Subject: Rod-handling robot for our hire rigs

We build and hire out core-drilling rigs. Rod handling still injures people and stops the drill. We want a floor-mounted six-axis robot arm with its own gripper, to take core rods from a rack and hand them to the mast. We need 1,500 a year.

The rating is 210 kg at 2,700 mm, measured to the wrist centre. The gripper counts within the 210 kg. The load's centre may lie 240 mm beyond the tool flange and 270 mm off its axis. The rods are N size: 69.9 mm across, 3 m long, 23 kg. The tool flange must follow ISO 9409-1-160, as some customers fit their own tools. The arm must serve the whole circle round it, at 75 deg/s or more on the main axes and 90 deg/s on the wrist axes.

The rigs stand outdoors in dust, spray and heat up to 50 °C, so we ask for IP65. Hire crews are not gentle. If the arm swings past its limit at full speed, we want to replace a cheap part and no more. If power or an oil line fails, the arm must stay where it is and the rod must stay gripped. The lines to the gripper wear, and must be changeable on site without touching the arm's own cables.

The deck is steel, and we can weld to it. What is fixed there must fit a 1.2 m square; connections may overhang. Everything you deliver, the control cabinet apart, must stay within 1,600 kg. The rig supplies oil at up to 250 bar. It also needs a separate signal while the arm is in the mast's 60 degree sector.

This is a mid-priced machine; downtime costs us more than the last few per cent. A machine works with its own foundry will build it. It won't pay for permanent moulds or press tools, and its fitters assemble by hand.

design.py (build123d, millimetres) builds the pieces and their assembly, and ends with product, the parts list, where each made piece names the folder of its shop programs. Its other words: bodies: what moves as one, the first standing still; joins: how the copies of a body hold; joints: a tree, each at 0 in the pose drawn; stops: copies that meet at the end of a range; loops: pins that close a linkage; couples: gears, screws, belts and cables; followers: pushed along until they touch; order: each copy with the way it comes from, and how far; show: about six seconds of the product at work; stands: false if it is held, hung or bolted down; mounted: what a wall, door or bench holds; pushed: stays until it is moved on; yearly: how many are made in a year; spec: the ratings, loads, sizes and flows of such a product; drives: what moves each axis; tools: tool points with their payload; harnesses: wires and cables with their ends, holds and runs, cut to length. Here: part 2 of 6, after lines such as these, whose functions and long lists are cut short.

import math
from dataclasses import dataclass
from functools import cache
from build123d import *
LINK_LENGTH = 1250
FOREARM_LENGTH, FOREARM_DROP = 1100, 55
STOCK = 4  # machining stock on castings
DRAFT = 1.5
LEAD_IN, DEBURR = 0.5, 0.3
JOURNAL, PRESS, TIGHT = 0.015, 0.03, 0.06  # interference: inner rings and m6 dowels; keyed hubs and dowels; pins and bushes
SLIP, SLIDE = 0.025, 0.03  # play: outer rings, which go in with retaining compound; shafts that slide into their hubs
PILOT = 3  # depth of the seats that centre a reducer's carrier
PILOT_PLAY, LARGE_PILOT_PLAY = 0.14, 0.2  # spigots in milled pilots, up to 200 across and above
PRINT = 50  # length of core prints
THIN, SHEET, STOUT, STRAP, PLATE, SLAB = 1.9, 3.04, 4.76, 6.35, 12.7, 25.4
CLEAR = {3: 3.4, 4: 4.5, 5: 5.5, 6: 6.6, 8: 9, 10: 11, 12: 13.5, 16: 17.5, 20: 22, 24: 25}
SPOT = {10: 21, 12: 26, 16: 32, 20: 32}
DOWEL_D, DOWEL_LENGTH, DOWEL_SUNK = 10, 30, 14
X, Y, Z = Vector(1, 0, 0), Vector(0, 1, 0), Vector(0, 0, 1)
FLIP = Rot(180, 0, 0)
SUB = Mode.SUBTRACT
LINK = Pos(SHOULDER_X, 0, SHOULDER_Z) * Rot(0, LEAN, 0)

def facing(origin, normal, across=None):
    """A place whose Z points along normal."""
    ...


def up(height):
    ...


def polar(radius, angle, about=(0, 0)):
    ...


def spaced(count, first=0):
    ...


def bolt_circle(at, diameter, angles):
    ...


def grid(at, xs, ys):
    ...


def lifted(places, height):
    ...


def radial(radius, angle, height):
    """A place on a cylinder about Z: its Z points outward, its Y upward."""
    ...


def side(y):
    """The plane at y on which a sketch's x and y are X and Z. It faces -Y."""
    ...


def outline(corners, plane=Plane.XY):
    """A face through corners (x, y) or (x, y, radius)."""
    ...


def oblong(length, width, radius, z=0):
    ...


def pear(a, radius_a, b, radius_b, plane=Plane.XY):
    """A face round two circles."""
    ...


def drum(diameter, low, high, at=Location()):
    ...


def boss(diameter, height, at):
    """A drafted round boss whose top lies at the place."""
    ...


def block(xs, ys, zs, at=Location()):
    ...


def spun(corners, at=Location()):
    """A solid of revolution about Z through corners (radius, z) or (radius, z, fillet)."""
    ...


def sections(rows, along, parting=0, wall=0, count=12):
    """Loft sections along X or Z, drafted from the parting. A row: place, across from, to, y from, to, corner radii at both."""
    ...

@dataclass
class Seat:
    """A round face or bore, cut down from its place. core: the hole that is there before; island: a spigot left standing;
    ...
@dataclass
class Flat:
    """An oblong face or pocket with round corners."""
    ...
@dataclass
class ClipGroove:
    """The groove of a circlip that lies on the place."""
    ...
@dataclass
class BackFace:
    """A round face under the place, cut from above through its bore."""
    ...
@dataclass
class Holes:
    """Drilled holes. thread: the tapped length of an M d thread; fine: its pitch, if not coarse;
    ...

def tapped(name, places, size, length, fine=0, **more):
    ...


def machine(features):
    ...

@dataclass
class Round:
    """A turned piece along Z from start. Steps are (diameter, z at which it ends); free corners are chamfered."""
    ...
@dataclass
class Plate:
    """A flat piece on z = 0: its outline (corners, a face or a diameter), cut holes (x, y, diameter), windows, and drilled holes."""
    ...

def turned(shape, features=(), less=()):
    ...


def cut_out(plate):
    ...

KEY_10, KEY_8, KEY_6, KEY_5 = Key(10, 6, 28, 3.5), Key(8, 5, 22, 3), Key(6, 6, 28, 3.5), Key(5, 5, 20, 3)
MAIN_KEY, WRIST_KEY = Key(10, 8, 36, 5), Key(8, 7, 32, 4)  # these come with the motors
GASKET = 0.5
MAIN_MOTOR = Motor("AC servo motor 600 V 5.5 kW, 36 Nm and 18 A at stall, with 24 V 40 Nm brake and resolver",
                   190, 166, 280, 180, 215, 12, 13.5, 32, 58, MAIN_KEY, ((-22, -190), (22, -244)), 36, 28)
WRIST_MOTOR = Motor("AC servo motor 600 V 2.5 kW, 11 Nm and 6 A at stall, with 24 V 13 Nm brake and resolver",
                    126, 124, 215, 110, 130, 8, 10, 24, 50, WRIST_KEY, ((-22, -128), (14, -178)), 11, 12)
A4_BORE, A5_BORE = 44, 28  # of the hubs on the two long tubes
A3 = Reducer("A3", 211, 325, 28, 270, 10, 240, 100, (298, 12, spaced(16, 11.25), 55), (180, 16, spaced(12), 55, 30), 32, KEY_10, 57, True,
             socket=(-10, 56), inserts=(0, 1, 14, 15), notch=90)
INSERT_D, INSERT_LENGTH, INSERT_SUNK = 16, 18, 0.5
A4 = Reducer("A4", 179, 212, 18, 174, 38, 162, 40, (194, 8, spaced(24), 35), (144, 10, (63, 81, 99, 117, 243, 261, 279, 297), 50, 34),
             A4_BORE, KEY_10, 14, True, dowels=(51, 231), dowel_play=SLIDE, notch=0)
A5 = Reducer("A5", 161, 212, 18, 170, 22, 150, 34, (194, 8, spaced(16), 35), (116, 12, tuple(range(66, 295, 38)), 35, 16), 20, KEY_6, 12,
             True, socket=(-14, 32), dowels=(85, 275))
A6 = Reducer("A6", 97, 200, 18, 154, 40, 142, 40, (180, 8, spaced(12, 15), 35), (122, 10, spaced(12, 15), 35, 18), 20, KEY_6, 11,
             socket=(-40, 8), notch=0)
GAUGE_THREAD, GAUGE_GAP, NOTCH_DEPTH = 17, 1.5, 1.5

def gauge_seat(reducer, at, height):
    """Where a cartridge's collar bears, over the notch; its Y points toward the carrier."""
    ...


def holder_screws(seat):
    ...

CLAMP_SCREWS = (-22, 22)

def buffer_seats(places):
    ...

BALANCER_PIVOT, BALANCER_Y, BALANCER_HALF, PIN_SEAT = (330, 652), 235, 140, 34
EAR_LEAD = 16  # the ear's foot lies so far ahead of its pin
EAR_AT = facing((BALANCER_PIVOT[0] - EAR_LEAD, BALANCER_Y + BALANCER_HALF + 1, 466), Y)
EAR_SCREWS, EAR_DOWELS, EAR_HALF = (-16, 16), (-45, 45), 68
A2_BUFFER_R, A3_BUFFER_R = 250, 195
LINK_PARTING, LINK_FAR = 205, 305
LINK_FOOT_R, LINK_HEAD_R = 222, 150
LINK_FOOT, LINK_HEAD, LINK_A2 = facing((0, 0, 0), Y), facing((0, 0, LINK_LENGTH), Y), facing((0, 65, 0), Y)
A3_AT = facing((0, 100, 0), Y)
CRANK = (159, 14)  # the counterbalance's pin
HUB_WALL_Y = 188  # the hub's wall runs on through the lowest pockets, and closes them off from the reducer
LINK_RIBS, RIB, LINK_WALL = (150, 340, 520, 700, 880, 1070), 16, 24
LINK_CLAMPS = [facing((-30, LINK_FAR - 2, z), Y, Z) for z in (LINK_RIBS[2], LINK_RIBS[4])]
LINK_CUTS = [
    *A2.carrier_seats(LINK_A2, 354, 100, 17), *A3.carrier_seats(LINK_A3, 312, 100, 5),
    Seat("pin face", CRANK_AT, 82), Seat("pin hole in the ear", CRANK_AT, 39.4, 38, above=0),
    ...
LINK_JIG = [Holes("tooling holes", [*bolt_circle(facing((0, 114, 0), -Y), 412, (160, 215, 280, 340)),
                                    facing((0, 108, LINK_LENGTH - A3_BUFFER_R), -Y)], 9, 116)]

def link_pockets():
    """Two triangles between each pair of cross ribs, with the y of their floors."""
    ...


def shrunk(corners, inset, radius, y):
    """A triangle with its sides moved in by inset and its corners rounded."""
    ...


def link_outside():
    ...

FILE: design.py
@cache
def link_rooms():
    """The pockets between the ribs, on one print; and the recesses of both hubs."""
    top = LINK_FAR + 8
    with BuildPart() as pockets:
        for corners, floor in link_pockets():
            loft([shrunk(corners, RIB / 2 + 6, 5, floor), shrunk(corners, RIB / 2 + 2, 7, floor + 6), shrunk(corners, RIB / 2, 8, top)],
                 ruled=True)
        add(spun([(0, 114), (LINK_FOOT_R - 3, 114), (LINK_FOOT_R - 6, HUB_WALL_Y, 20), (0, HUB_WALL_Y)], LINK_FOOT), mode=SUB)
        neck = LINK_RIBS[-1] + RIB / 2
        extrude(outline([(-94, neck, 20), (84, neck, 20), (84, 1146, 8), (55, 1122, 60), (0, 1112, 60), (-55, 1122, 60), (-94, 1155, 8)],
                        side(top)), top - 220)
        for at in LINK_CLAMPS:
            extrude(at * oblong(64, 24, 10, 1.5), -200, mode=SUB)
        add(block((-190, 150), (top, top + 25), (LINK_RIBS[0], LINK_LENGTH)))
        add(spun([(0, 170), (50, 170), (51, 234), (110, 234, 4), (113, top + 20), (0, top + 20)], LINK_HEAD))
    return pockets.part, spun([(0, 90), (196, 90), (193, 158, 8), (51, 158), (50, 230), (0, 230)], LINK_FOOT)


@cache
def link_casting():
    with BuildPart() as link:
        add(link_outside())
        add(link_rooms(), mode=SUB)
    return link.part


@cache
def make_link_arm():
    with BuildPart() as link:
        add(link_casting())
        machine(LINK_CUTS + LINK_JIG)
    return link.part


# ================================================================ forearm
ARM_REAR, ARM_FRONT, ARM_WALL = 112, -560, 18
ARM_ROWS = [(ARM_FRONT - STOCK, -171, 61, -116, 116, 113, 113), (-450, -178, 72, -113, 113, 100, 100), (-300, -204, 108, -100, 98, 52, 52),
            (-150, -240, 138, -88, 88, 26, 26), (0, -274, 165, -81, 81, 20, 20), (ARM_REAR + STOCK, -298, 188, -78, 78, 18, 18)]
SHAFT_LINE = facing((0, 0, -FOREARM_DROP), X)  # z along it is the forearm's x
A3_MOTOR_AT = facing((0, -125, 0), Y)
MOTOR_PLATE = 18 - GASKET
MOTOR_PITCH, MOTOR_SHIFT = 156, 1  # the A4 and A5 motors slide so far each way, to tension their belts
PLATE_DOWELS = [(68, 140), (-68, -140)]
PLATE_SCREWS = [(x, y) for x in (-68, 68) for y in (-200, -78, 78, 200)]
NECK_CIRCLE, NECK_PILOT, NECK_SPIGOT, NECK_BORE = 144, 200, 4, 110
BRIDGE = (36, 56)  # the web that carries the wrist shafts
A3_BUFFERS = [facing((x, 100, z), Y) for x, z in (polar(A3_BUFFER_R, a) for a in (149, 175))]
ARM_CAP_AT = facing((-450, -103, -FOREARM_DROP), -Y)
TOP_PADS = [Pos(-85, 10, 165), Pos(-330, 10, 123)]
VALVE_PAD = facing((-335, -118, -40), -Y)
HOSE_PAD = facing((20, -92, -195), -Y)
STRAP_PAD = facing((88, -90, 128), -Y)
ARM_CLAMP = Pos(-420, 10, 90) * Rot(0, 0, 90)
VALVE_PAD_WIDE, HOSE_PAD_WIDE = 40, 27  # the valve pad is chilled; the hose pad is no heavier than its wall can feed
ARM_PLUG = facing((-60, 80, -200), Y)
BRIDGE_SCREWS = bolt_circle(SHAFT_LINE * up(BRIDGE[1]), 101, (0, 210))  # their washers keep the bearing in
ARM_GATE = A3_AT * Pos(*polar(149, 120), STOCK)
A3_THROUGH = (6, 7, 8, 9)  # these case screws' holes open into the housing
A3_INSERTS, A3_OPEN_HOLES = ([A3.case_ring(A3_AT)[k] for k in chosen] for chosen in (A3.inserts, A3_THROUGH))
ARM_CUTS = [
    Seat("gate stub", ARM_GATE, 40, above=20), *A3.case_seats(A3_AT, 350, but=A3.inserts + A3_THROUGH),
    tapped("case screws through the wall", A3_OPEN_HOLES, A3.case_bolts[1], 36), Holes("inserts", A3_INSERTS, INSERT_D, 28, 24),
    Seat("seal bore", A3_AT * up(-A3.spigot - 1), 55, 13, 46, 0, fit=True),
    *buffer_seats(A3_BUFFERS), tapped("drain plug", [ARM_PLUG], 16, 20, sink=(26, 6)),
    Flat("A3 motor face", A3_MOTOR_AT * FLIP, 216, 216), *MAIN_MOTOR.seats(A3_MOTOR_AT * FLIP, 150),
    Flat("valve pad", VALVE_PAD, 56, 130), Flat("hose pad", HOSE_PAD, 130, 56), Seat("strap pad", STRAP_PAD, 40),
    tapped("bracket screws", [*grid(VALVE_PAD, [0], (-40, 40)), *grid(HOSE_PAD, (-40, 40), [0]), STRAP_PAD], 8, 16),
    Flat("motor plate face", SHAFT_LINE * up(ARM_REAR), 160, 500),
    tapped("motor plate screws", [SHAFT_LINE * Pos(x, y, ARM_REAR) for x, y in PLATE_SCREWS], 8, 20),
    Holes("motor plate dowels", [SHAFT_LINE * Pos(x, y, ARM_REAR) for x, y in PLATE_DOWELS], DOWEL_D, DOWEL_SUNK + 3, ream=True),
    Seat("bearing face", SHAFT_LINE * up(BRIDGE[1]), 118, 0, 80),
    Seat("bearing seat", SHAFT_LINE * up(BRIDGE[1]), 90 + SLIP, 13, 80, 0, fit=True),
    Seat("wrist face", SHAFT_LINE * up(ARM_FRONT) * FLIP, 250, 0, NECK_BORE),
    Seat("wrist pilot", SHAFT_LINE * up(ARM_FRONT) * FLIP, NECK_PILOT, NECK_SPIGOT, NECK_BORE, 0, fit=True),
    Holes("wrist screws", bolt_circle(SHAFT_LINE * up(ARM_FRONT) * FLIP, NECK_CIRCLE, spaced(12)), 10, 38, 29)]
# Holes by which the casting is bolted down for milling
FLANK_HOLES = [facing(p, Y) for p in ((-470, 112, -FOREARM_DROP), (-430, 110, -FOREARM_DROP), (0, 87, 56), (-20, 87, -56))]
FRONT_HOLES = bolt_circle(SHAFT_LINE * up(ARM_FRONT - STOCK) * FLIP, 152, [a + half for half in (0, 180) for a in (45, 75, 105, 135)])
ARM_JIG = [Holes("plugged tooling holes", FLANK_HOLES, 10, 34, 30, above=3), Holes("tooling recesses", FRONT_HOLES, 22, 15),
           Holes("tooling holes", FRONT_HOLES, 8, 42),
           tapped("holder screws", [p for at in TOP_PADS for p in grid(at, (-25, 25), [0])], 8, 16),
           tapped("clamp screws", grid(ARM_CLAMP, CLAMP_SCREWS, [0]), 6, 14),
           tapped("bearing screws", BRIDGE_SCREWS, 5, 10, above=STOCK)]


@cache
def forearm_outside():
    with BuildPart() as arm:
        loft(sections(ARM_ROWS, X))
        add(spun([(0, 0), (171, 0), (166, 100 + STOCK), (0, 100 + STOCK)], facing((0, 0, 0), Y)) & block((-200, ARM_REAR - 2), (0, 110),
                                                                                                         (-200, 200)))
        add([boss(332, 23, A3_AT * up(STOCK)), *(boss(60, 60, at * up(STOCK)) for at in A3_BUFFERS)])
        # The swell under the elbow motor
        loft([pear((0, 0), r, (-200, -28), nose, side(y))
              for y, r, nose in ((-60, 114, 118), (-95, 112, 102), (-114, 107, 82), (-122, 100, 60))])
        extrude(outline([(-98, -98, 22), (98, -98, 22), (98, 98, 22), (-98, 98, 22)], side(-70)), 55 + STOCK, taper=2)
        for pad, half, wide in ((VALVE_PAD, (0, 40), VALVE_PAD_WIDE), (HOSE_PAD, (40, 0), HOSE_PAD_WIDE)):
            extrude(pear((-half[0], -half[1]), wide / 2, half, wide / 2, Plane(pad * up(-24))), 24 + STOCK, taper=3)
        add(boss(28, 24, STRAP_PAD * up(STOCK)))
        for pad, length, width in (*((pad, 82, 28) for pad in TOP_PADS), (ARM_CLAMP, 64, 32)):
            extrude(pad * oblong(length, width, 8), -38)
    return arm.part


@cache
def forearm_rooms():
    with BuildPart() as room:
        loft(sections(ARM_ROWS, X, wall=ARM_WALL))
        add(block((-700, ARM_FRONT + 36), (-200, 200), (-300, 300)), mode=SUB)
        add([block((-200, 200), (-44, 44), (BRIDGE[0], BRIDGE[1] + STOCK), SHAFT_LINE),
             drum(120, BRIDGE[0], BRIDGE[1] + STOCK, SHAFT_LINE)], mode=SUB)
        add([drum(44, -54, 0, at) for at in A3_BUFFERS], mode=SUB)
        extrude(room.faces().sort_by(Axis.X)[-1], PRINT)
        add([drum(NECK_BORE, ARM_FRONT - PRINT, ARM_FRONT + 40, SHAFT_LINE), drum(80, BRIDGE[0] - 2, BRIDGE[1] + 6, SHAFT_LINE)])
        add(drum(150, -PRINT, 75, A3_MOTOR_AT))
        # The swell's hollow flares into the housing, so that its rim is no heavier than the flank can feed
        loft([pear((-10, 10), 98, (-195, -28), 110, side(-55)), pear((0, 0), 80, (-195, -28), 68, side(-99))])
        add(spun([(0, -30), (38, -30), (38, 0), (47, 0), (45, PRINT), (0, PRINT)], ARM_CAP_AT))
    cored = A3.body / 2 - STOCK
    return room.part, spun([(0, -48), (23, -48), (23, -13), (cored, -13), (cored, STOCK), (cored - 2, PRINT), (0, PRINT)], A3_AT)


@cache
def forearm_casting():
    with BuildPart() as arm:
        add(forearm_outside())
        for room in forearm_rooms():
            add(room, mode=SUB)
    return arm.part


@cache
def make_forearm():
    with BuildPart() as arm:
        add(forearm_casting())
        machine(ARM_CUTS + ARM_JIG)
    return arm.part


# ================================================================ in-line wrist
NECK = SHAFT_LINE * up(ARM_FRONT) * FLIP
NECK_LENGTH, NECK_FLANGE = 212, 18
NECK_CAP_AT = radial(101, 148, 116)
NECK_SCREWS = bolt_circle(up(NECK_FLANGE), NECK_CIRCLE, spaced(12))
# The spigot's face, under the screws, bears in the forearm; the shoulder round it stands clear
NECK_CUTS = [Seat("spigot face", up(-NECK_SPIGOT) * FLIP, 250, 0, NECK_BORE, 5),
             Seat("spigot", up(-NECK_SPIGOT) * FLIP, 250, NECK_SPIGOT + 0.3, 0, 0, island=NECK_PILOT - 0.16),
             *A4.case_seats(up(NECK_LENGTH), 230), Holes("screw seats", NECK_SCREWS, CLEAR[10], 0, sink=(SPOT[10], 3)),
             Holes("forearm screws", [at * up(-NECK_FLANGE - NECK_SPIGOT) * FLIP for at in NECK_SCREWS], CLEAR[10], NECK_FLANGE + 7)]


@cache
def wrist_housing_outside():
    return spun([(0, -4 - STOCK), (116, -4 - STOCK), (113, 150), (107, NECK_LENGTH + STOCK), (0, NECK_LENGTH + STOCK)])


@cache
def wrist_housing_rooms():
    cored, end = A4.body / 2 - STOCK, NECK_LENGTH + STOCK
    with BuildPart() as room:
        revolve(outline([(0, -PRINT), (NECK_BORE / 2 - 2, -PRINT), (NECK_BORE / 2, -4 - STOCK), (NECK_BORE / 2, NECK_FLANGE + 2),
                         (92, NECK_FLANGE + 2, 6),
                         (90, 150), (cored, 166), (cored, end), (cored - 2, end + PRINT), (0, end + PRINT)], Plane.XZ), Axis.Z)
        add(spun([(0, -25), (38, -25), (38, 0), (47, 0), (47, 20), (0, 20)], NECK_CAP_AT))
        extrude(NECK_CAP_AT * outline([(-54, -124), (54, -124), (51, 51), (-51, 51)], Plane.XY.offset(16)), 25)
    return (room.part,)


@cache
def wrist_housing_casting():
    with BuildPart() as housing:
        add(wrist_housing_outside())
        add(wrist_housing_rooms()[0], mode=SUB)
    return housing.part


@cache
def make_wrist_housing():
    with BuildPart() as housing:
        add(wrist_housing_casting())
        machine(NECK_CUTS)
    return housing.part


A4_AT = facing((FOREARM_LENGTH + ARM_FRONT - NECK_LENGTH, 0, 0), -X)
A5_AT = facing((0, 62, 0), Y)
A6_AT = facing((-160, 0, 0), -X)
FORK_ROOT, ROOT_SINK = A4_AT.position.X - A4.out + PILOT, 116  # the carrier's screws go in from the throat, down holes so deep
CHEEK_R, NEAR_CHEEK, FAR_CHEEK = 103, (-152, -86), (96, 160)
FORK_ROWS = [(10, -98, 98, -149, 158, 16, 16), (110, -99, 99, -150, 159, 44, 36), (180, -98, 98, -146, 158, 64, 54),
             (225, -98, 98, -140, 152, 78, 70), (262, -98, 98, -116, 124, 90, 88), (FORK_ROOT + STOCK, -98, 98, -97, 97, 95, 95)]
CROSS_X = 176  # the bevel gears' apex and the cross shafts
BEND_RANGE, HEAD_R, GUARD_R = 125, 102, 58  # the guard is the wall round the mitre gears
THROAT_R = 107  # the throat's slopes lie so far from the head's axis at the ends of its range
THROAT = [polar(s, 180 - BEND_RANGE, polar(THROAT_R, 90 - BEND_RANGE)) for s in (144, 258)]
# The A6 reducer's flange meets these pads just past the range
A5_PADS = [Rot(0, way * BEND_RANGE, 0) * facing((-177, 0, way * THROAT_R), Z * -way) for way in (1, -1)]
PAD_SCREWS, PAD_BACKING = ([-9], (-35, 35)), 2.5
A4_GAUGE, A5_GAUGE_R = gauge_seat(A4, A4_AT, 6), 61
NEAR_SIDE, FAR_SIDE = facing((0, 0, 0), -Y), facing((0, 0, 0), Y)
NEAR_CROSS, FAR_CROSS = Pos(CROSS_X, 0) * NEAR_SIDE, Pos(CROSS_X, 0) * FAR_SIDE
TRUNNION_FACE, TRUNNION_SEAT, TRUNNION_FLANGE, BELT_WAY = 101, 104, 8, 6
A5_GAUGE = Pos(-A5_GAUGE_R, 0, TRUNNION_FACE + TRUNNION_FLANGE - BELT_WAY)
TRUNNION_SCREWS = bolt_circle(up(TRUNNION_FACE), 122, (60, 97, 135, 225, 270, 315))
GEAR_COVER_SCREWS = bolt_circle(up(FAR_CHEEK[1]), 168, spaced(16))
BREATHER_AT = facing((126, -144, 0), -Y)
CHEEK_SCREWS = bolt_circle(FAR_SIDE * up(112), 67, (112.5, 247.5))  # their washers keep the bearing in
# The mitre gears push away from their apex, against a shoulder, the thrust sleeve or one of these circlips
CROSS_CLIP, HEAD_CLIP = ClipGroove(FAR_CROSS * up(108.2), 80), ClipGroove(facing((-88, 0, 0), -X), 62)
# Each wrist belt runs round three pulleys of 23 teeth and is never bent backward. The third is an idler inside the belt, on a slide
# that two pins keep square; a screw pushes the slide, and a plug locks the screw. With the slide let down and the cover off,
# the belt slips sideways off its pulleys and is drawn out
BELT_PITCH, WRIST_TEETH, WRIST_BELT, WRIST_BELT_WIDTH = 8, 23, 544, 12
WRIST_FACE = WRIST_BELT_WIDTH + 2
NEAR_BELT, FAR_BELT, SLIP_ROOM = 106, 118, 15  # where each pulley's teeth begin; the room beyond the near pulleys' ends
IDLER_X, IDLER_SPANS = 102, WRIST_BELT - WRIST_TEETH * BELT_PITCH - CROSS_X
IDLER_Z = math.sqrt((IDLER_SPANS ** 2 - CROSS_X ** 2) * (1 - ((2 * IDLER_X - CROSS_X) / IDLER_SPANS) ** 2)) / 2
IDLERS = [facing((IDLER_X, 1 - NEAR_BELT, IDLER_Z), -Y), facing((IDLER_X, FAR_BELT - 1, IDLER_Z), Y, -X)]
SLIDE_HALF, SLIDE_BACK, SLIDE_FOOT, SLIDE_TOP, GUIDE_PIN = 22, 7, (-77, -61), 11, (8, 60)
SLIDE_SOLE = facing((0, SLIDE_FOOT[0], 1 + WRIST_FACE / 2), -Y)
SLIDE_GUIDES = grid(SLIDE_SOLE, (-15, 15), [0])
GUIDE_HOLES = [at * guide * up(45) for at in IDLERS for guide in SLIDE_GUIDES]
ROOT_CORE, ROOT_BORE = 90, A4_AT * up(A4.out) * FLIP
# The A4 dowels are pressed so deep into the bare fork and slip into the carrier, so that the reducer's bearings take no press
ROOT_DOWEL_SUNK = 18
ROOT_DOWELS = [at * FLIP for at in A4.dowel_ring(A4_AT)]
LAY_CORE, LAY_MOUTH, CROSS_CORE = 54, 58, 70
FORK_CUTS = [
    *A4.carrier_seats(A4_AT, 215, ROOT_CORE, ROOT_SINK), Seat("pinion bearing seat", ROOT_BORE, 100 + SLIP, 59, ROOT_CORE, 0, fit=True, ease=2.5),
    Seat("way for the mitre gears", ROOT_BORE * up(-59), 96, 8, ROOT_CORE, 0),
    Holes("guide pins", GUIDE_HOLES, GUIDE_PIN[0] - PRESS, 38, ream=True, above=2),
    Holes("A4 dowels", ROOT_DOWELS, DOWEL_D + JOURNAL - PRESS, ROOT_DOWEL_SUNK + 1, ream=True),
    Holes("A5 dowels", A5.dowel_ring(A5_AT, A5.carrier_bolts[4]), DOWEL_D, 22, ream=True),
    Flat("gauge pad", A4_GAUGE * Pos(0, 42, -STRAP), 56, 32), tapped("gauge holder screws", holder_screws(A4_GAUGE), 6, 12),
    Holes("gauge", [NEAR_SIDE * Pos(-A5_GAUGE_R, 0, TRUNNION_FACE)], 10, 22, 19),
    Seat("cover seat", NEAR_SIDE * up(-NEAR_CHEEK[0]), 168, 5, 144), Seat("trunnion face", NEAR_SIDE * up(TRUNNION_FACE), 142, 0, 96),
    Seat("trunnion seat", NEAR_SIDE * up(TRUNNION_FACE), TRUNNION_SEAT, 16, 96, 0, fit=True),
    Holes("trunnion screws", [NEAR_SIDE * p for p in TRUNNION_SCREWS], 8, 21, 18),
    Holes("breather", [BREATHER_AT], 10, 21, 17, sink=(42, 8)),
    Seat("cover face", FAR_SIDE * up(FAR_CHEEK[1]), 215, 0, 144), tapped("cover screws", [FAR_SIDE * p for p in GEAR_COVER_SCREWS], 5, 9),
    Seat("screw face", A5_AT * up(A5.out + A5.carrier_bolts[4]), 142, 0, 48),
    Seat("bearing seat", FAR_SIDE * up(112), 55 + SLIP, 13, 48, 0, fit=True), tapped("bearing screws", CHEEK_SCREWS, 5, 10),
    Holes("A5 carrier screws", A5.carrier_ring(A5_AT), CLEAR[12], 20),
    Seat("cap seat", FAR_CROSS * up(156), 92, 11, CROSS_CORE, 4),
    Seat("far bearing seat", FAR_CROSS * up(145), 80 + SLIP, 67, CROSS_CORE, 0, fit=True),
    Seat("seal seat", FAR_CROSS * up(78), 75, 10, CROSS_CORE, 0, bored=True),
    Seat("way for the lay pulley", FAR_CROSS * up(-50), LAY_MOUTH, 53, LAY_CORE, 0, bored=True),
    Seat("near bearing seat", FAR_CROSS * up(-50), 62 + SLIP, 47, LAY_MOUTH, 0, bored=True), CROSS_CLIP,
    *(Flat("carrier face", facing((0, FAR_CHEEK[0] - 15, -way), Z * way), 180, 30, above=82) for way in (1, -1))]
# Plugged holes at both belts: the upper ones to gauge the idlers' height, the lower ones for the tensioning screws
BELT_PLUGS = [facing((IDLER_X, (at * SLIDE_SOLE).position.Y, way * 94), Z * way) for way in (1, -1) for at in IDLERS]
FORK_BATH_PLUGS = [FAR_CROSS * radial(GUARD_R - 0.5, way * 125, 0) for way in (1, -1)]
# Holes by which the casting is bolted down for milling; they pass outside the belt rooms
ROOT_HOLES = grid(facing((FORK_ROOT + STOCK, 0, 0), X), (-62, 62), (-55, 55))
FORK_JIG = [Holes("belt plugs", BELT_PLUGS, 10, 44, 38, above=5), Holes("tooling recesses", ROOT_HOLES, 18, 64),
            Holes("tooling holes", [at * up(-64) for at in ROOT_HOLES], 9, 102),
            Holes("fill and drain plugs", FORK_BATH_PLUGS, 10, 15, 12, above=1),
            tapped("pad screws", [p for at in A5_PADS for p in grid(at, *PAD_SCREWS)], 6, 12)]


@cache
def fork_outside():
    with BuildPart() as fork:
        loft(sections(FORK_ROWS, X))
        add(spun([(0, NEAR_CHEEK[0]), (CHEEK_R - 4, NEAR_CHEEK[0], 12), (CHEEK_R, 0), (CHEEK_R - 4, FAR_CHEEK[1] + STOCK, 6),
                  (0, FAR_CHEEK[1] + STOCK)], FAR_SIDE))
        extrude(A4_GAUGE * Pos(0, 50, STOCK - STRAP - 26) * oblong(46, 35, 6), 26, taper=DRAFT)  # pad of the gauge holder
    return fork.part


@cache
def fork_rooms():
    """The throat in which the head swings, with the bevel chamber; and the belt ways of both cheeks"""
    with BuildPart() as room:
        extrude(outline([(-150, -150), *((x, -z) for x, z in THROAT[::-1]), *THROAT, (-150, 150)],
                        side(FAR_CHEEK[0] + 1)), FAR_CHEEK[0] + 1 - NEAR_CHEEK[1])
        add([drum(2 * GUARD_R, -100, 100, FAR_CROSS), drum(A5.carrier + 2, FAR_CHEEK[0] - 2, 100, FAR_SIDE)], mode=SUB)
        add([drum(2 * HEAD_R + 6, start, 200, Rot(0, way * BEND_RANGE, 0) * facing((0, 0, 0), -X)) & block((0, 168), (-110, end),
                                                                                                           (-150, 150))
             for way in (1, -1) for start, end in ((130, 110), (118, -70))])
        add(drum(2 * GUARD_R, -58, 62, FAR_CROSS), mode=SUB)
        add(spun([(0, -102), (LAY_CORE / 2, -102), (LAY_CORE / 2, -50), (50, -50, 4), (50, 54, 3), (CROSS_CORE / 2, 54),
                  (CROSS_CORE / 2, 200), (0, 200)], FAR_CROSS))
        # The core stands 5 clear of the hollow mitre gear's tips; the neck behind them is bored
        add(spun([(0, 0), (49.5, 0), (49.5, 32), (52, 36), (52, 48, 2), (ROOT_CORE / 2, 48), (ROOT_CORE / 2, FORK_ROOT + PRINT - CROSS_X),
                  (0, FORK_ROOT + PRINT - CROSS_X)], facing((CROSS_X, 0, 0), X)))
        extrude(pear((0, 0), 60, (CROSS_X, 0), 35, side(-TRUNNION_FACE)), 29)
        extrude(side(-NEAR_BELT - WRIST_FACE) * wrapped([((0, 0), 50), ((CROSS_X, 0), 34), ((IDLER_X, IDLER_Z), 33)]), SLIP_ROOM, dir=-Y)
        for at in IDLERS:
            extrude(at * Pos(0, -34) * oblong(2 * SLIDE_HALF + 8, 106, 5, -SLIDE_BACK - 2.5), 12)
        extrude(pear((0, 0), 60, (CROSS_X, 0), 41, side(143)), 27)
        for y, depth, height in ((-TRUNNION_FACE, 29, 124), (143, 27, 140)):
            extrude(side(y) * (Pos(98, 0) * oblong(150, height, 20)), depth)
        for pocket in ([(190, -104), (216, -104), (216, -64, 6), (270, -64, 6), (270, -86, 6), (225, -116), (190, -124)],
                       [(200, 119), (228, 119), (228, 64, 6), (270, 64, 6), (270, 93, 6), (234, 128), (200, 138)]):
            extrude(outline(pocket), 35, both=True)
        add([drum(144, TRUNNION_FACE, 200, NEAR_SIDE), drum(144, 116, 200, FAR_SIDE)])
        add(drum(138, TRUNNION_FACE, TRUNNION_FACE + STOCK, NEAR_SIDE), mode=SUB)
        add([drum(96, 80, 110, NEAR_SIDE), drum(48, 90, 120, FAR_SIDE)])
    return (room.part,)


@cache
def fork_casting():
    with BuildPart() as fork:
        add(fork_outside())
        add(fork_rooms()[0], mode=SUB)
    return fork.part


@cache
def make_wrist_fork():
    with BuildPart() as fork:
        add(fork_casting())
        machine(FORK_CUTS + FORK_JIG)
    return fork.part


HEAD_NEAR, HEAD_AXIS = 84, facing((0, 0, 0), -X)
HEAD_CUTS = [*A5.case_seats(A5_AT, 218, 24), *A6.case_seats(A6_AT, 220)[:2],
             Holes("A6 case screws", A6.case_ring(A6_AT), A6.case_bolts[1], 42, 20),  # they come out in a ring round the neck
             Seat("bearing seat", A6_AT * up(-A6.spigot - 1), 62 + SLIP, 63, 56, 2, fit=True), HEAD_CLIP,
             Seat("trunnion face", NEAR_SIDE * up(HEAD_NEAR), 215, 0, 48, 6),
             # The A5 reducer locates the head. The support bearing's outer ring floats in its seat, 1 off the floor
             Seat("trunnion bearing seat", NEAR_SIDE * up(HEAD_NEAR), 100 + SLIP, 17, 48, 0, fit=True),
             Seat("cross bearing seat", NEAR_SIDE * up(HEAD_NEAR - 17), 55 + SLIP, 22, 48, 0, fit=True, ease=1),
             Seat("way for the mitre gear", NEAR_SIDE * up(HEAD_NEAR - 39), 54.5, 4, 48, 0),
             Flat("zero notch", NEAR_SIDE * Pos(-A5_GAUGE_R, 0, HEAD_NEAR), 14, 4, NOTCH_DEPTH, 0, 2)]
HEAD_BATH_PLUGS = [FAR_SIDE * radial(106, way * 40, -20) for way in (1, -1)]
HEAD_JIG = [Holes("fill and drain plugs", HEAD_BATH_PLUGS, 10, 24, 13, above=2)]

@cache
def head_outside():
    with BuildPart() as head:
        add(spun([(0, -HEAD_NEAR - STOCK), (100, -HEAD_NEAR - STOCK, 14), (109, 0), (107, 62 + STOCK), (0, 62 + STOCK)], FAR_SIDE))
        add(spun([(0, 55), (82, 55), (84, 116, 20), (HEAD_R, 146, 10), (HEAD_R, 160 + STOCK), (0, 160 + STOCK)], HEAD_AXIS))
        # Round scoops in the neck clear the fork's guard
        add([spun([(0, -70), (GUARD_R + 6, -70), (GUARD_R + 4, 0), (GUARD_R + 6, 70), (0, 70)], Rot(0, way * BEND_RANGE, 0) * FAR_CROSS)
             for way in (1, -1)], mode=SUB)
    return head.part


@cache
def head_rooms():
    with BuildPart() as room:
        add(spun([(0, -62), (86, -62, 12), (88, 24, 10), (0, 24)], FAR_SIDE))
        add([drum(88, 52, 100, HEAD_AXIS), drum(116, 43, 70, NEAR_SIDE)], mode=SUB)
        add(spun([(0, -140), (24, -140), (24, 0), (44, 0), (44, 39), (A5.body / 2 - STOCK, 39), (A5.body / 2 - STOCK, 120), (0, 120)],
                 FAR_SIDE))
        add(spun([(0, 30), (28, 30), (28, 119), (A6.body / 2 - STOCK, 119), (A6.body / 2 - STOCK, 160 + PRINT), (0, 160 + PRINT)],
                 HEAD_AXIS))
    return (room.part,)


@cache
def head_casting():
    with BuildPart() as head:
        add(head_outside())
        add(head_rooms()[0], mode=SUB)
    return head.part


@cache
def make_swing_head():
    with BuildPart() as head:
        add(head_casting())
        machine(HEAD_CUTS + HEAD_JIG)
    return head.part


# Tool flange to ISO 9409-1-160-6-M10; its face is z = 0
TOOL_FLANGE = Round(-33, [(200, 0)], [(A6.carrier + 0.05, -30), (0, -8), (100, 0)])
TOOL_SCREWS, TOOL_PIN = bolt_circle(Location(), 160, spaced(6)), bolt_circle(Location(), 160, [90])
TOOL_FLANGE_CUTS = [Holes("carrier screws", A6.carrier_ring(up(-30 - A6.out)), CLEAR[10], 20, sink=(17, 12))]
TOOL_FLANGE_JIG = [Holes("tool screws", TOOL_SCREWS, 10, 34, 18), Holes("locating pin", TOOL_PIN, 10, 14, ream=True),
                   Holes("zero mark", [radial(100, 90, -26)], 4, NOTCH_DEPTH)]
COVER_SCREWS = grid(Location(), (-27, 27), (-38, 38))
# The belt cover's screws go into a plate that bridges the belt on four posts
COVER_POSTS, POST_LENGTH = grid(Location(), (-14, 14), (-45, 45)), 25
COVER_BRIDGE = Plate(STRAP, oblong(76, 112, 14), [(0, 0, 44), *((at.position.X, at.position.Y, CLEAR[6]) for at in COVER_POSTS)], (),
                     [Holes("cover screws", lifted(COVER_SCREWS, STRAP), 6, 11, 9)])
TRUNNION = Round(68, [(70 + JOURNAL, HEAD_NEAR), (78, 87), (TRUNNION_SEAT - PILOT_PLAY, TRUNNION_FACE),
                      (138, TRUNNION_FACE + TRUNNION_FLANGE)],
                 [(55 + SLIP, 95), (51, 100), (65, TRUNNION_FACE + TRUNNION_FLANGE)])
TRUNNION_TOP = up(TRUNNION_FACE + TRUNNION_FLANGE)
TRUNNION_CUTS = [Flat("belt way", TRUNNION_TOP, 170, 67, BELT_WAY, 0),
                 Flat("belt way to the idler", TRUNNION_TOP * Rot(0, 0, 15) * Pos(36, 18), 90, 31, BELT_WAY, 0),
                 Holes("gauge", [A5_GAUGE], CLEAR[10], 3, above=BELT_WAY),
                 tapped("post screws", [TRUNNION_TOP * p for p in COVER_POSTS], 6, 12),
                 Holes("fixing screws", [p * up(TRUNNION_FLANGE) for p in TRUNNION_SCREWS], CLEAR[8], TRUNNION_FLANGE + 1)]
SEAL_ROOM = 1.6  # each cover seats on metal and squeezes a 2 mm O-ring by 20%
BELT_COVER = Round(147, [(160, 147 + SEAL_ROOM), (167, 154), (150, 156)])
BELT_COVER_HOLES = [Holes("screws", lifted(COVER_SCREWS, 150), CLEAR[6], 4, sink=(12, 6))]
GEAR_COVER = Round(FAR_CHEEK[1], [(190, 166), (140, 170)], [(158, FAR_CHEEK[1] + SEAL_ROOM), (0, 170)])
GEAR_COVER_HOLES = [Holes("screws", [p * up(6) for p in GEAR_COVER_SCREWS], CLEAR[5], 7)]


@cache
def make_tool_flange():
    return turned(TOOL_FLANGE, TOOL_FLANGE_CUTS + TOOL_FLANGE_JIG)


@cache
def make_trunnion():
    return turned(TRUNNION, TRUNNION_CUTS)


@cache
def make_belt_cover():
    return turned(BELT_COVER, BELT_COVER_HOLES)


@cache
def make_cover_bridge():
    return cut_out(COVER_BRIDGE)


SLIDE_BLOCK = (-SLIDE_HALF, SLIDE_HALF), (SLIDE_FOOT[0], SLIDE_TOP), (-SLIDE_BACK, 1 + WRIST_FACE)
SLIDE_CUTS = [Flat("idler face", Pos(0, SLIDE_FOOT[1] + 42), 2 * SLIDE_HALF + 24, 84, above=1 + WRIST_FACE)]
SLIDE_HOLES = [Holes("idler stud", [Location()], 8, SLIDE_BACK + 5, SLIDE_BACK + 3),
               Holes("guides", SLIDE_GUIDES, GUIDE_PIN[0] + SLIDE, SLIDE_FOOT[1] - SLIDE_FOOT[0] + 3, ream=True)]


@cache
def make_idler_slide():
    with BuildPart() as carriage:
        add(block(*SLIDE_BLOCK))
        machine(SLIDE_CUTS + SLIDE_HOLES)
    return carriage.part


@cache
def make_gear_cover():
    return turned(GEAR_COVER, GEAR_COVER_HOLES)


# ================================================================ shafts, pulleys and gears
# The A1 spur gears and the mitre gears of fork and head run in three baths of NLGI 00 fluid gear grease, each with a filler and a drain.
# The reducers' inputs are blind, and a lip seal closes each shaft that leaves a wrist bath, so that belts, bearings and the keyways of
# the long shafts stay dry. The wrist's baths turn over and have no vent: half filled, they reach 0.2 bar, and the seals bear 0.5.
BELT_WIDTH, BELT_BACK = 20, 2.6  # 8M; the belts are drawn without teeth
GROOVE_D, GROOVE_DEPTH, PULLEY_WIDTH, RUN_OUT = 5.6, 3.4, BELT_WIDTH + 2, 1
MOTOR_TEETH = 32
WRIST_PULLEY, MOTOR_PULLEY = (round(teeth * BELT_PITCH / math.pi - cord, 1) for teeth, cord in ((WRIST_TEETH, 1.6), (MOTOR_TEETH, 1.37)))
WRIST_RIM, MOTOR_RIM, RIM = WRIST_PULLEY + 5, MOTOR_PULLEY + 5, 3  # a flange guides each edge of each belt
A4_BELT, A5_BELT = 61, 87  # where each pulley's teeth begin
SMALL_HUB, HOLLOW_HUB, PINION_SHAFT_END = 45, 111, 84  # from the mitre gears' apex
A4_STOCK, A5_STOCK, A6_BAR, TUBE_WALL = 44.45, 28.575, 15.875, 4.76
A4_TUBE, A5_TUBE = A4_BORE - SLIDE, A5_BORE - SLIDE  # their ends, as ground
MOTOR_FACE = ARM_REAR + MOTOR_PLATE + GASKET
APEX = CROSS_X - FOREARM_LENGTH


@dataclass
class Shaft:
    """A turned piece with its key seats, a broached keyway (key, bore, from, to), belt grooves (teeth, diameter, from, width)
    and set screws."""
    shape: Round
    keys: tuple = ()  # key, shaft diameter, z
    keyway: tuple = ()
    grooves: tuple = ()
    set_screws: tuple = ()  # hub diameter, bore, z
    end_screw: bool = False

    @property
    def end(self):
        return up(self.shape.outside[-1][1])

    def features(self):
        return [*(key.seat(d, z) for key, d, z in self.keys), *[tapped("flange screw", [self.end], 6, 13)] * self.end_screw,
                *(Holes("set screw", [radial(hub / 2, 90, z)], 6, (hub - bore) / 2 + 5, (hub - bore) / 2 + 3)
                  for hub, bore, z in self.set_screws)]

    def key_places(self, at):
        return [(key, at * key.place(d, z)) for key, d, z in self.keys]

    def set_screw_places(self, at):
        return [at * radial(bore / 2 + 6, 90, z) for _, bore, z in self.set_screws]

    def solid(self):
        with BuildPart() as shaft:
            revolve(self.shape.section(), Axis.Z)
            if self.grooves:
                teeth, diameter, start, width = self.grooves
                with BuildSketch(Plane.XY.offset(start - RUN_OUT)):
                    with PolarLocations(diameter / 2 - GROOVE_DEPTH + GROOVE_D, teeth):
                        SlotOverall(2 * GROOVE_D, GROOVE_D)
                extrude(amount=width + RUN_OUT, mode=SUB)
            for key, bore, low, high in self.keyway:
                add(key.way(bore, low, high), mode=SUB)
            machine(self.features())
        return shaft.part


A4_MOTOR_PULLEY = Shaft(Round(6, [(46, 47 - RIM), (MOTOR_RIM, 47), (MOTOR_PULLEY, 69)], [(24.03, 69)]), (), [(WRIST_KEY, 24, 6, 69)],
                        (MOTOR_TEETH, MOTOR_PULLEY, 47, PULLEY_WIDTH), [(46, 24, 14)])
A5_MOTOR_PULLEY = Shaft(Round(6, [(46, 21 - RIM), (MOTOR_RIM, 21), (MOTOR_PULLEY, 43)], [(24.03, 43)]), (), [(WRIST_KEY, 24, 6, 43)],
                        (MOTOR_TEETH, MOTOR_PULLEY, 21, PULLEY_WIDTH), [(46, 24, 12)])
A4_BELL = Shaft(Round(-20, [(62, 42), (65 + JOURNAL, BRIDGE[1]), (72, A4_BELT - RIM), (MOTOR_RIM, A4_BELT), (MOTOR_PULLEY, 83)],
                      [(A4_BORE, 18), (58, 76), (65 + SLIP, 83)]),
                (), [(KEY_10, A4_BORE, -20, 18)], (MOTOR_TEETH, MOTOR_PULLEY, A4_BELT, PULLEY_WIDTH), [(62, A4_TUBE, -2)])
A5_BELL = Shaft(Round(21, [(48, 75), (50 + JOURNAL, 83), (54, A5_BELT - RIM + 0.5), (MOTOR_RIM, A5_BELT), (MOTOR_PULLEY, 109)],
                      [(A5_BORE, 51), (42, 109)]),
                (), [(KEY_8, A5_BORE, 21, 51)], (MOTOR_TEETH, MOTOR_PULLEY, A5_BELT, PULLEY_WIDTH), [(48, A5_TUBE, 36)])
A6_COUPLING = Shaft(Round(53, [(38, 124)], [(15.9, 79), (24.03, 124)]), (), [(KEY_5, 15.9, 53, 79), (WRIST_KEY, 24, 84, 124)], (),
                    [(38, A6_BAR, 66), (38, 24, 116)])
A4_SHAFT = Shaft(Round(-790, [(A4_TUBE, -725), (A4_STOCK, -25), (A4_TUBE, 18)], [(A4_STOCK - 2 * TUBE_WALL, 18)], DEBURR),
                 [(KEY_10, A4_TUBE, -1), (KEY_10, A4_TUBE, -765)])
A5_SHAFT = Shaft(Round(APEX + PINION_SHAFT_END + 2, [(A5_TUBE, APEX + HOLLOW_HUB + 7), (A5_STOCK, 16), (A5_TUBE, 51)],
                       [(A5_STOCK - 2 * TUBE_WALL, 51)], DEBURR), [(KEY_8, A5_TUBE, 36), (KEY_8, A5_TUBE, APEX + HOLLOW_HUB - 11)])
A6_SHAFT = Shaft(Round(APEX + 57, [(A6_BAR, 79)], (), DEBURR), [(KEY_5, A6_BAR, 66), (KEY_5, A6_BAR, APEX + 72)])
GEAR_SEAT, GEAR_KEY = (15.9 + PRESS, SMALL_HUB), (KEY_5, 15.9 + PRESS, SMALL_HUB - 13)
# The A6 pinion is pressed onto a short shaft inside the hollow mitre gear. A needle bearing carries its hub; a ball bearing locates
# the shaft and takes the thrust, 134 N rated and 335 N at the peak. The long shaft plugs into its blind socket.
A6_PINION_SHAFT = Shaft(Round(20, [GEAR_SEAT, (28, PINION_SHAFT_END - 7), (25 + JOURNAL, PINION_SHAFT_END)], [(0, 54), (15.9, PINION_SHAFT_END)]),
                        [GEAR_KEY], [(KEY_5, 15.9, 60, PINION_SHAFT_END)])
NEAR_GROOVES, FAR_GROOVES = ((WRIST_TEETH, WRIST_PULLEY, start, WRIST_FACE) for start in (NEAR_BELT, FAR_BELT))
A6_LAY_SHAFT = Shaft(Round(20, [GEAR_SEAT, (30 + JOURNAL, 97), (37, NEAR_BELT), (WRIST_PULLEY, NEAR_BELT + WRIST_FACE)]),
                     [GEAR_KEY], (), NEAR_GROOVES)
A6_CROSS_SHAFT = Shaft(Round(20, [GEAR_SEAT, (30 + JOURNAL, 95), (37, NEAR_BELT - RIM), (WRIST_RIM, NEAR_BELT),
                                  (WRIST_PULLEY, NEAR_BELT + WRIST_FACE)]), [GEAR_KEY], (), NEAR_GROOVES, end_screw=True)
A5_CROSS_SHAFT = Shaft(Round(51, [(A5_BORE + PRESS, 78), (40 + JOURNAL, CROSS_CLIP.at.position.Y), (48, FAR_BELT - RIM), (WRIST_RIM, FAR_BELT),
                                  (WRIST_PULLEY, FAR_BELT + WRIST_FACE)]), [(KEY_8, A5_BORE + PRESS, 64.5)], (), FAR_GROOVES, end_screw=True)
BELT_FLANGE = Plate(THIN, WRIST_RIM, [(0, 0, 6.3)])
A5_INPUT_SHAFT = Shaft(Round(52, [(19.96, 97), (30 + JOURNAL, 112), (37, FAR_BELT), (WRIST_PULLEY, FAR_BELT + WRIST_FACE)]),
                       [(KEY_6, 19.96, 72)], (), FAR_GROOVES)
A6_INPUT_SHAFT = Shaft(Round(20, [GEAR_SEAT, (30 + JOURNAL, 88), (37, 116), (19.96, 162)]), [GEAR_KEY, (KEY_6, 19.96, 142)])
ELBOW_SHAFT = Shaft(Round(6, [(50, 70), (40, 213), (31.96, 275)], [(32.03, 60), (0, 275)]), [(KEY_10, 31.96, 250)], [(MAIN_KEY, 32, 6, 52)],
                    (), [(50, 32, 16)])
SPACER_LENGTH, SLEEVE_SEAL = 7.5, (95.4, 20, 24)  # a cord of 3, squeezed by 23%
BEARING_SPACER = Round(0, [(37, SPACER_LENGTH)], [(30.2, SPACER_LENGTH)])
# Between the pinion bearing and the A4 reducer's carrier; it carries the seal of the hollow mitre gear
THRUST_SLEEVE = Round(0, [(99.94, 33.95)], [(89, 3), (75, 13), (68, 33.95)], recesses=[SLEEVE_SEAL])
SPUR_MODULE, PINION_TEETH, WHEEL_TEETH, BACKLASH = 3, 19, 31, 0.15
SPUR_FROM, SPUR_TO = 30, 58  # below the A1 motor's flange
A1_PINION = Shaft(Round(8, [(48, SPUR_FROM), (SPUR_MODULE * (PINION_TEETH + 2), SPUR_TO)], [(32.03, SPUR_TO)]), (),
                  [(MAIN_KEY, 32, 8, SPUR_TO)], (), [(48, 32, 16)])
A1_WHEEL = Shaft(Round(SPUR_FROM + 2, [(SPUR_MODULE * (WHEEL_TEETH + 2), SPUR_TO - 2), (44, 76), (32 + PRESS, 140)]),
                 [(KEY_10, 32 + PRESS, 110)])


def involute_half_angle(teeth, module, radius, backlash):
    """Half the angle, in degrees, that a 20 degree tooth fills at a radius."""
    base = teeth * module / 2 * math.cos(math.radians(20))
    roll = lambda a: math.tan(a) - a
    return math.degrees((math.pi / 2 - backlash / module) / teeth + roll(math.radians(20)) - roll(math.acos(min(base / radius, 1))))


def spur_gear(blank, teeth):
    root, tip = SPUR_MODULE * (teeth / 2 - 1.25), SPUR_MODULE * (teeth / 2 + 1.25)
    foot = max(root + 0.3, SPUR_MODULE * teeth / 2 * math.cos(math.radians(20)))
    radii = [foot + (tip - foot) * (k / 5) ** 1.5 for k in range(6)]
    flank = [(r, 180 / teeth - involute_half_angle(teeth, SPUR_MODULE, r, BACKLASH / 2)) for r in radii]
    with BuildPart() as gear:
        add(blank.solid())
        with BuildSketch(mode=Mode.PRIVATE) as gap:
            with BuildLine():
                for way in (1, -1):
                    Spline([polar(r, way * a) for r, a in flank])
                Polyline(polar(*flank[0]), polar(root, flank[0][1]), polar(root, -flank[0][1]), polar(foot, -flank[0][1]))
                Line(polar(*flank[-1]), polar(tip, -flank[-1][1]))
            make_face()
        with BuildSketch(Plane.XY.offset(SPUR_FROM)):
            with PolarLocations(0, teeth, 180 / teeth):
                add(gap.sketch)
        extrude(amount=SPUR_TO - SPUR_FROM, mode=SUB)
    return gear.part


@cache
def make_a1_pinion():
    return spur_gear(A1_PINION, PINION_TEETH)


@cache
def make_a1_wheel():
    return spur_gear(A1_WHEEL, WHEEL_TEETH)


@cache
def make_elbow_shaft():
    return ELBOW_SHAFT.solid()


@cache
def make_a4_motor_pulley():
    return A4_MOTOR_PULLEY.solid()


@cache
def make_a5_motor_pulley():
    return A5_MOTOR_PULLEY.solid()


@cache
def make_a4_bell():
    return A4_BELL.solid()


@cache
def make_a5_bell():
    return A5_BELL.solid()


@cache
def make_a6_coupling():
    return A6_COUPLING.solid()


@cache
def make_a4_shaft():
    return A4_SHAFT.solid()


@cache
def make_a5_shaft():
    return A5_SHAFT.solid()


@cache
def make_a6_shaft():
    return A6_SHAFT.solid()


@cache
def make_a5_cross_shaft():
    return A5_CROSS_SHAFT.solid()


@cache
def make_a6_cross_shaft():
    return A6_CROSS_SHAFT.solid()


@cache
def make_a6_lay_shaft():
    return A6_LAY_SHAFT.solid()


@cache
def make_a6_pinion_shaft():
    return A6_PINION_SHAFT.solid()


@cache
def make_belt_flange():
    return cut_out(BELT_FLANGE)


@cache
def make_a5_input_shaft():
    return A5_INPUT_SHAFT.solid()


@cache
def make_a6_input_shaft():
    return A6_INPUT_SHAFT.solid()


@cache
def make_thrust_sleeve():
    return turned(THRUST_SLEEVE)


@cache
def make_bearing_spacer():
    return turned(BEARING_SPACER)


MOTOR_PLATE_SIZE = (156, 480, 18)  # width, height, corner radius
WRIST_MOTORS = {axis: facing((MOTOR_FACE, 0, k * MOTOR_PITCH - FOREARM_DROP), -X, -Y) for axis, k in (("A4", 1), ("A6", 0), ("A5", -1))}
MOTOR_SEATS = grid(up(MOTOR_PLATE), [0], (-MOTOR_PITCH, 0, MOTOR_PITCH))
MOTOR_PLATE_JIG = [tapped("motor screws", [p for at in MOTOR_SEATS for p in WRIST_MOTOR.screws(at)], 8, 21),
                   Holes("dowels", [Pos(x, y, MOTOR_PLATE) for x, y in PLATE_DOWELS], DOWEL_D, MOTOR_PLATE + 3, ream=True)]
MOTOR_PLATE_CUTS = [Holes("fixing screws", [Pos(x, y, 9) for x, y in PLATE_SCREWS], CLEAR[8], 10, sink=(14, 9)),
                    *(Seat("motor pilot", at, WRIST_MOTOR.spigot, MOTOR_PLATE + 0.5, 0, 0, fit=at is MOTOR_SEATS[1]) for at in MOTOR_SEATS),
                    *(Flat("motor slide", at * Rot(0, 0, 90), WRIST_MOTOR.spigot + 0.1 + 2 * MOTOR_SHIFT, WRIST_MOTOR.spigot + 0.1,
                           MOTOR_PLATE + 0.5, 0, WRIST_MOTOR.spigot / 2 + 0.05) for at in MOTOR_SEATS[::2])]


@cache
def make_motor_plate():
    with BuildPart() as plate:
        with BuildSketch():
            RectangleRounded(*MOTOR_PLATE_SIZE)
        extrude(amount=MOTOR_PLATE)
        machine(MOTOR_PLATE_CUTS + MOTOR_PLATE_JIG)
    return plate.part


# ================================================================ counterbalance
# Lowering the link draws the rod out and drives 0.44 l of oil into four accumulators with 3.5 l of nitrogen: 185 bar and 39 kN at
# the dead centre, 212 bar and 44 kN with the link level. There it takes 6.4 of the 10.2 kN m that the arm and 210 kg ask of A2.
# A fast stroke reaches 224 bar as an ideal gas and 238 as real nitrogen, or 276 at 55 C; the rupture disc holds 350.
# It is charged after it is pinned in, and let down before it is unpinned. Its gas valves lie under the end lid, so that the end plate
# stays on; the oil coupling and a pressure gauge stand out of the shell's front. A wiper in the nose cleans the rod. The room behind
# the piston breathes through a membrane, and an oiled felt ring wipes the bore ahead of the piston's seal.
BALANCER_BAR = 350
ROD_EYE = (LINK * Pos(CRANK[0], BALANCER_Y, CRANK[1])).position
PIVOT = Vector(BALANCER_PIVOT[0], BALANCER_Y, BALANCER_PIVOT[1])
BALANCER = facing(PIVOT, ROD_EYE - PIVOT, Z)
EYE_DISTANCE = (ROD_EYE - PIVOT).length
SHELL_R, SHELL_BORE_R, SHELL_REAR, SHELL_FLOOR, SHELL_FRONT, SHELL_NOSE = 126, 114, -175, 335, 360, 380
ROD_D, ROD_SPAN = 38, (40, 450)
TUBE_BORE, TUBE_D, TUBE_SPAN = 64, 76.2, (SHELL_REAR + 5, 285)  # a 6 mm rubber cushion behind the tube takes up the casting's tolerance
DRAWN_BORE, HONED_FROM = 63.5, -5
SPIGOT_SEAL, PISTON_SEAL, ROD_SEAL = (59.4, 272, 276), (57.4, 25, 30), (48, 308, 318)  # diameter, from, to; cords of 3 and 4: 23% and 18%
# The head is centred on the rod bush, and bears on a ring that is faced in one set-up with the bush's seat
HEAD_SEAT, HEAD_RING, BUSH_D, BUSH_SPAN = 332, 70, 45, (327, 372)
WIPER, FELT_GROOVE = (ROD_D, 48, 7), (56, 13, 18)
CYLINDER_HEAD = Round(265, [(TUBE_BORE - 0.08, TUBE_SPAN[1]), (200, HEAD_SEAT)],
                      [ROD_SEAL[::2], (ROD_D + 0.3, BUSH_SPAN[0] - 0.5), (BUSH_D + SLIDE, HEAD_SEAT)], recesses=[SPIGOT_SEAL])
PORT_R, OIL_WAY_Z = 75, 303
ACCUMULATOR_PORTS = bolt_circle(up(TUBE_SPAN[1]) * FLIP, 2 * PORT_R, spaced(4))
ACCUMULATOR_LENGTH, TAIL_D, TAIL_LENGTH, TAIL_BUSH_D, TAIL_BUSH_LENGTH = 454, 22, 10, 32, 17
SERVICE_PORTS = bolt_circle(up(HEAD_SEAT), 2 * PORT_R, (0, 180, 90))  # oil coupling, rupture disc, gauge
OIL_WAYS = [radial(100, a, OIL_WAY_Z) for a in spaced(4)]
HEAD_SCREWS = bolt_circle(up(SHELL_FRONT - 6), 130, (45, 225))
# Ports to ISO 9974-1, each with a bonded seal on a turned face
CYLINDER_HEAD_HOLES = [Holes("plug seats", OIL_WAYS, 8, 10), Holes("oil ways", [at * up(-10) for at in OIL_WAYS], 6, 68),
                       tapped("accumulator ports", ACCUMULATOR_PORTS, 20, 15, 1.5),
                       Holes("service ports", SERVICE_PORTS, 10, HEAD_SEAT - OIL_WAY_Z, 12, fine=1),
                       tapped("head screws", [at * up(HEAD_SEAT - at.position.Z) for at in HEAD_SCREWS], 8, 17)]
SHELL_SCREWS = bolt_circle(up(SHELL_REAR) * FLIP, 284, spaced(4, 45))
SHELL_TRUNNIONS = [facing(Y * way * BALANCER_HALF, Y * way) for way in (1, -1)]
SHELL_CUTS = [Flat("end face", up(SHELL_REAR) * FLIP, 270, 270), tapped("end plate screws", SHELL_SCREWS, 10, 20),
              Seat("nose face", up(SHELL_NOSE), 104, 0, 40), Seat("bush seat", up(SHELL_NOSE), BUSH_D - TIGHT, 52, 40, 0, fit=True),
              Seat("wiper seat", up(SHELL_NOSE), *WIPER[1:], BUSH_D - 1, 0, fit=True, ease=1),
              BackFace("head seat", up(HEAD_SEAT), HEAD_RING + 3, 2.5),
              Holes("service holes", [at * up(SHELL_FRONT - HEAD_SEAT) for at in SERVICE_PORTS], 25, 26),
              Holes("head screws", HEAD_SCREWS, CLEAR[8], 21, sink=(15, 7)),
              *(s for at in SHELL_TRUNNIONS
                for s in (Seat("trunnion face", at, 90), Seat("trunnion bush seat", at, 36 - TIGHT, 21, 0, 0, fit=True)))]
SHELL_JIG = [Holes("tooling holes", bolt_circle(up(SHELL_FRONT), 168, (30, 120, 150, 210, 300, 330)), 8, 27)]
LID_SCREWS = [polar(45, a) for a in spaced(4, 45)]
END_PLATE = Plate(PLATE, [(x, y, 12) for a, b in ((1, 1), (-1, 1), (-1, -1), (1, -1))
                          for x, y in ((126 * a, 96 * b), (96 * a, 126 * b))[::a * b]],
                  [*((*polar(142, a), CLEAR[10]) for a in spaced(4, 45)),
                   *((*polar(PORT_R, a), TAIL_BUSH_D) for a in spaced(4))], (),
                  [Holes("lid screws", [Pos(*p, PLATE) for p in LID_SCREWS], 8, 18, 16), Holes("breather", [up(PLATE)], 10, 19, 16)])
END_LID = Plate(SHEET, 190, [(0, 0, 20), *((*p, CLEAR[8]) for p in LID_SCREWS)])
PISTON = Round(8, [(TUBE_BORE - 0.1, 48)], [(20.5, ROD_SPAN[0]), (ROD_D + 0.05, 48)], recesses=[FELT_GROOVE, PISTON_SEAL])
ROD_THREADS = [tapped("piston screw", [up(ROD_SPAN[0]) * FLIP], 20, 38), tapped("rod end", [up(ROD_SPAN[1])], 24, 44)]
TRUNNION_PIN = Round(0, [(PIN_SEAT + TIGHT, 40), (29.95, 60)])
OUTER_PIN = Round(-SLAB - 20, [(29.95, -SLAB), (40 - SLIDE, 0), (78, 10)])
OUTER_PIN_HOLES = [Holes("screws", bolt_circle(up(10), 60, spaced(4, 45)), CLEAR[8], 11)]
CRANK_PIN = Round(-124, [(39.97, 0), (78, 10)])
CRANK_PIN_HOLES = [Holes("screws", bolt_circle(up(10), 60, (90, 270)), CLEAR[8], 11)]
EAR_RISE = EAR_AT.position.Z - BALANCER_PIVOT[1]
EAR_PIN = Pos(EAR_LEAD, EAR_RISE)
BALANCER_EAR = Plate(SLAB, [(-EAR_HALF - 4, 30, 14), (EAR_HALF + 4, 30, 14),
                            *((EAR_LEAD + x, EAR_RISE - y, r) for x, y, r in ((50, 20, 60), (34, 112, 26), (-34, 112, 26), (-50, 20, 60)))],
                     (), (),
                     [Holes("screws", grid(up(SLAB), EAR_SCREWS, [0]) + [EAR_PIN * Pos(0, -80, SLAB)], CLEAR[16], SLAB + 1),
                      *(Seat("dowel bore", at, 20.02, SLAB + 0.5, 0, 0, fit=True) for at in grid(up(SLAB), EAR_DOWELS, [0])),
                      Seat("pin bore", EAR_PIN * up(SLAB), 40, SLAB + 0.5, 0, 0, fit=True),
                      Holes("pin screws", [EAR_PIN * at * up(SLAB - 10) for at in OUTER_PIN_HOLES[0].places], 8, SLAB + 1, 18)])


@cache
def shell_outside():
    rear = SHELL_REAR - STOCK
    with BuildPart() as shell:
        revolve(outline([(0, rear), (SHELL_R, rear), (SHELL_R, SHELL_FRONT - 62), (SHELL_R + 4, SHELL_FRONT - 58),
                         (SHELL_R + 4, SHELL_FRONT - 6, 24), (46, SHELL_FRONT, 6),
                         (45, SHELL_NOSE + STOCK), (0, SHELL_NOSE + STOCK)], Plane.XZ), Axis.Z)
        loft(sections([(rear, -124, 124, -123, 123, 44, 44), (-135, -123, 123, -122, 122, 50, 50), (-50, -112, 112, -112, 112, 104, 104)],
                      Z, count=6))
        add([boss(72, 30, at * up(STOCK)) for at in SHELL_TRUNNIONS])
    return shell.part


@cache
def shell_rooms():
    return (spun([(0, SHELL_REAR - 2 * PRINT), (SHELL_BORE_R, SHELL_REAR - 2 * PRINT), (SHELL_BORE_R, SHELL_FLOOR, 3),
                  (HEAD_RING / 2, SHELL_FLOOR), (HEAD_RING / 2, HEAD_SEAT - 2), (20, HEAD_SEAT - 2), (20, SHELL_NOSE + PRINT),
                  (0, SHELL_NOSE + PRINT)]),)


@cache
def shell_casting():
    with BuildPart() as shell:
        add(shell_outside())
        add(shell_rooms()[0], mode=SUB)
    return shell.part


@cache
def make_balancer_shell():
    with BuildPart() as shell:
        add(shell_casting())
        machine(SHELL_CUTS + SHELL_JIG)
    return shell.part
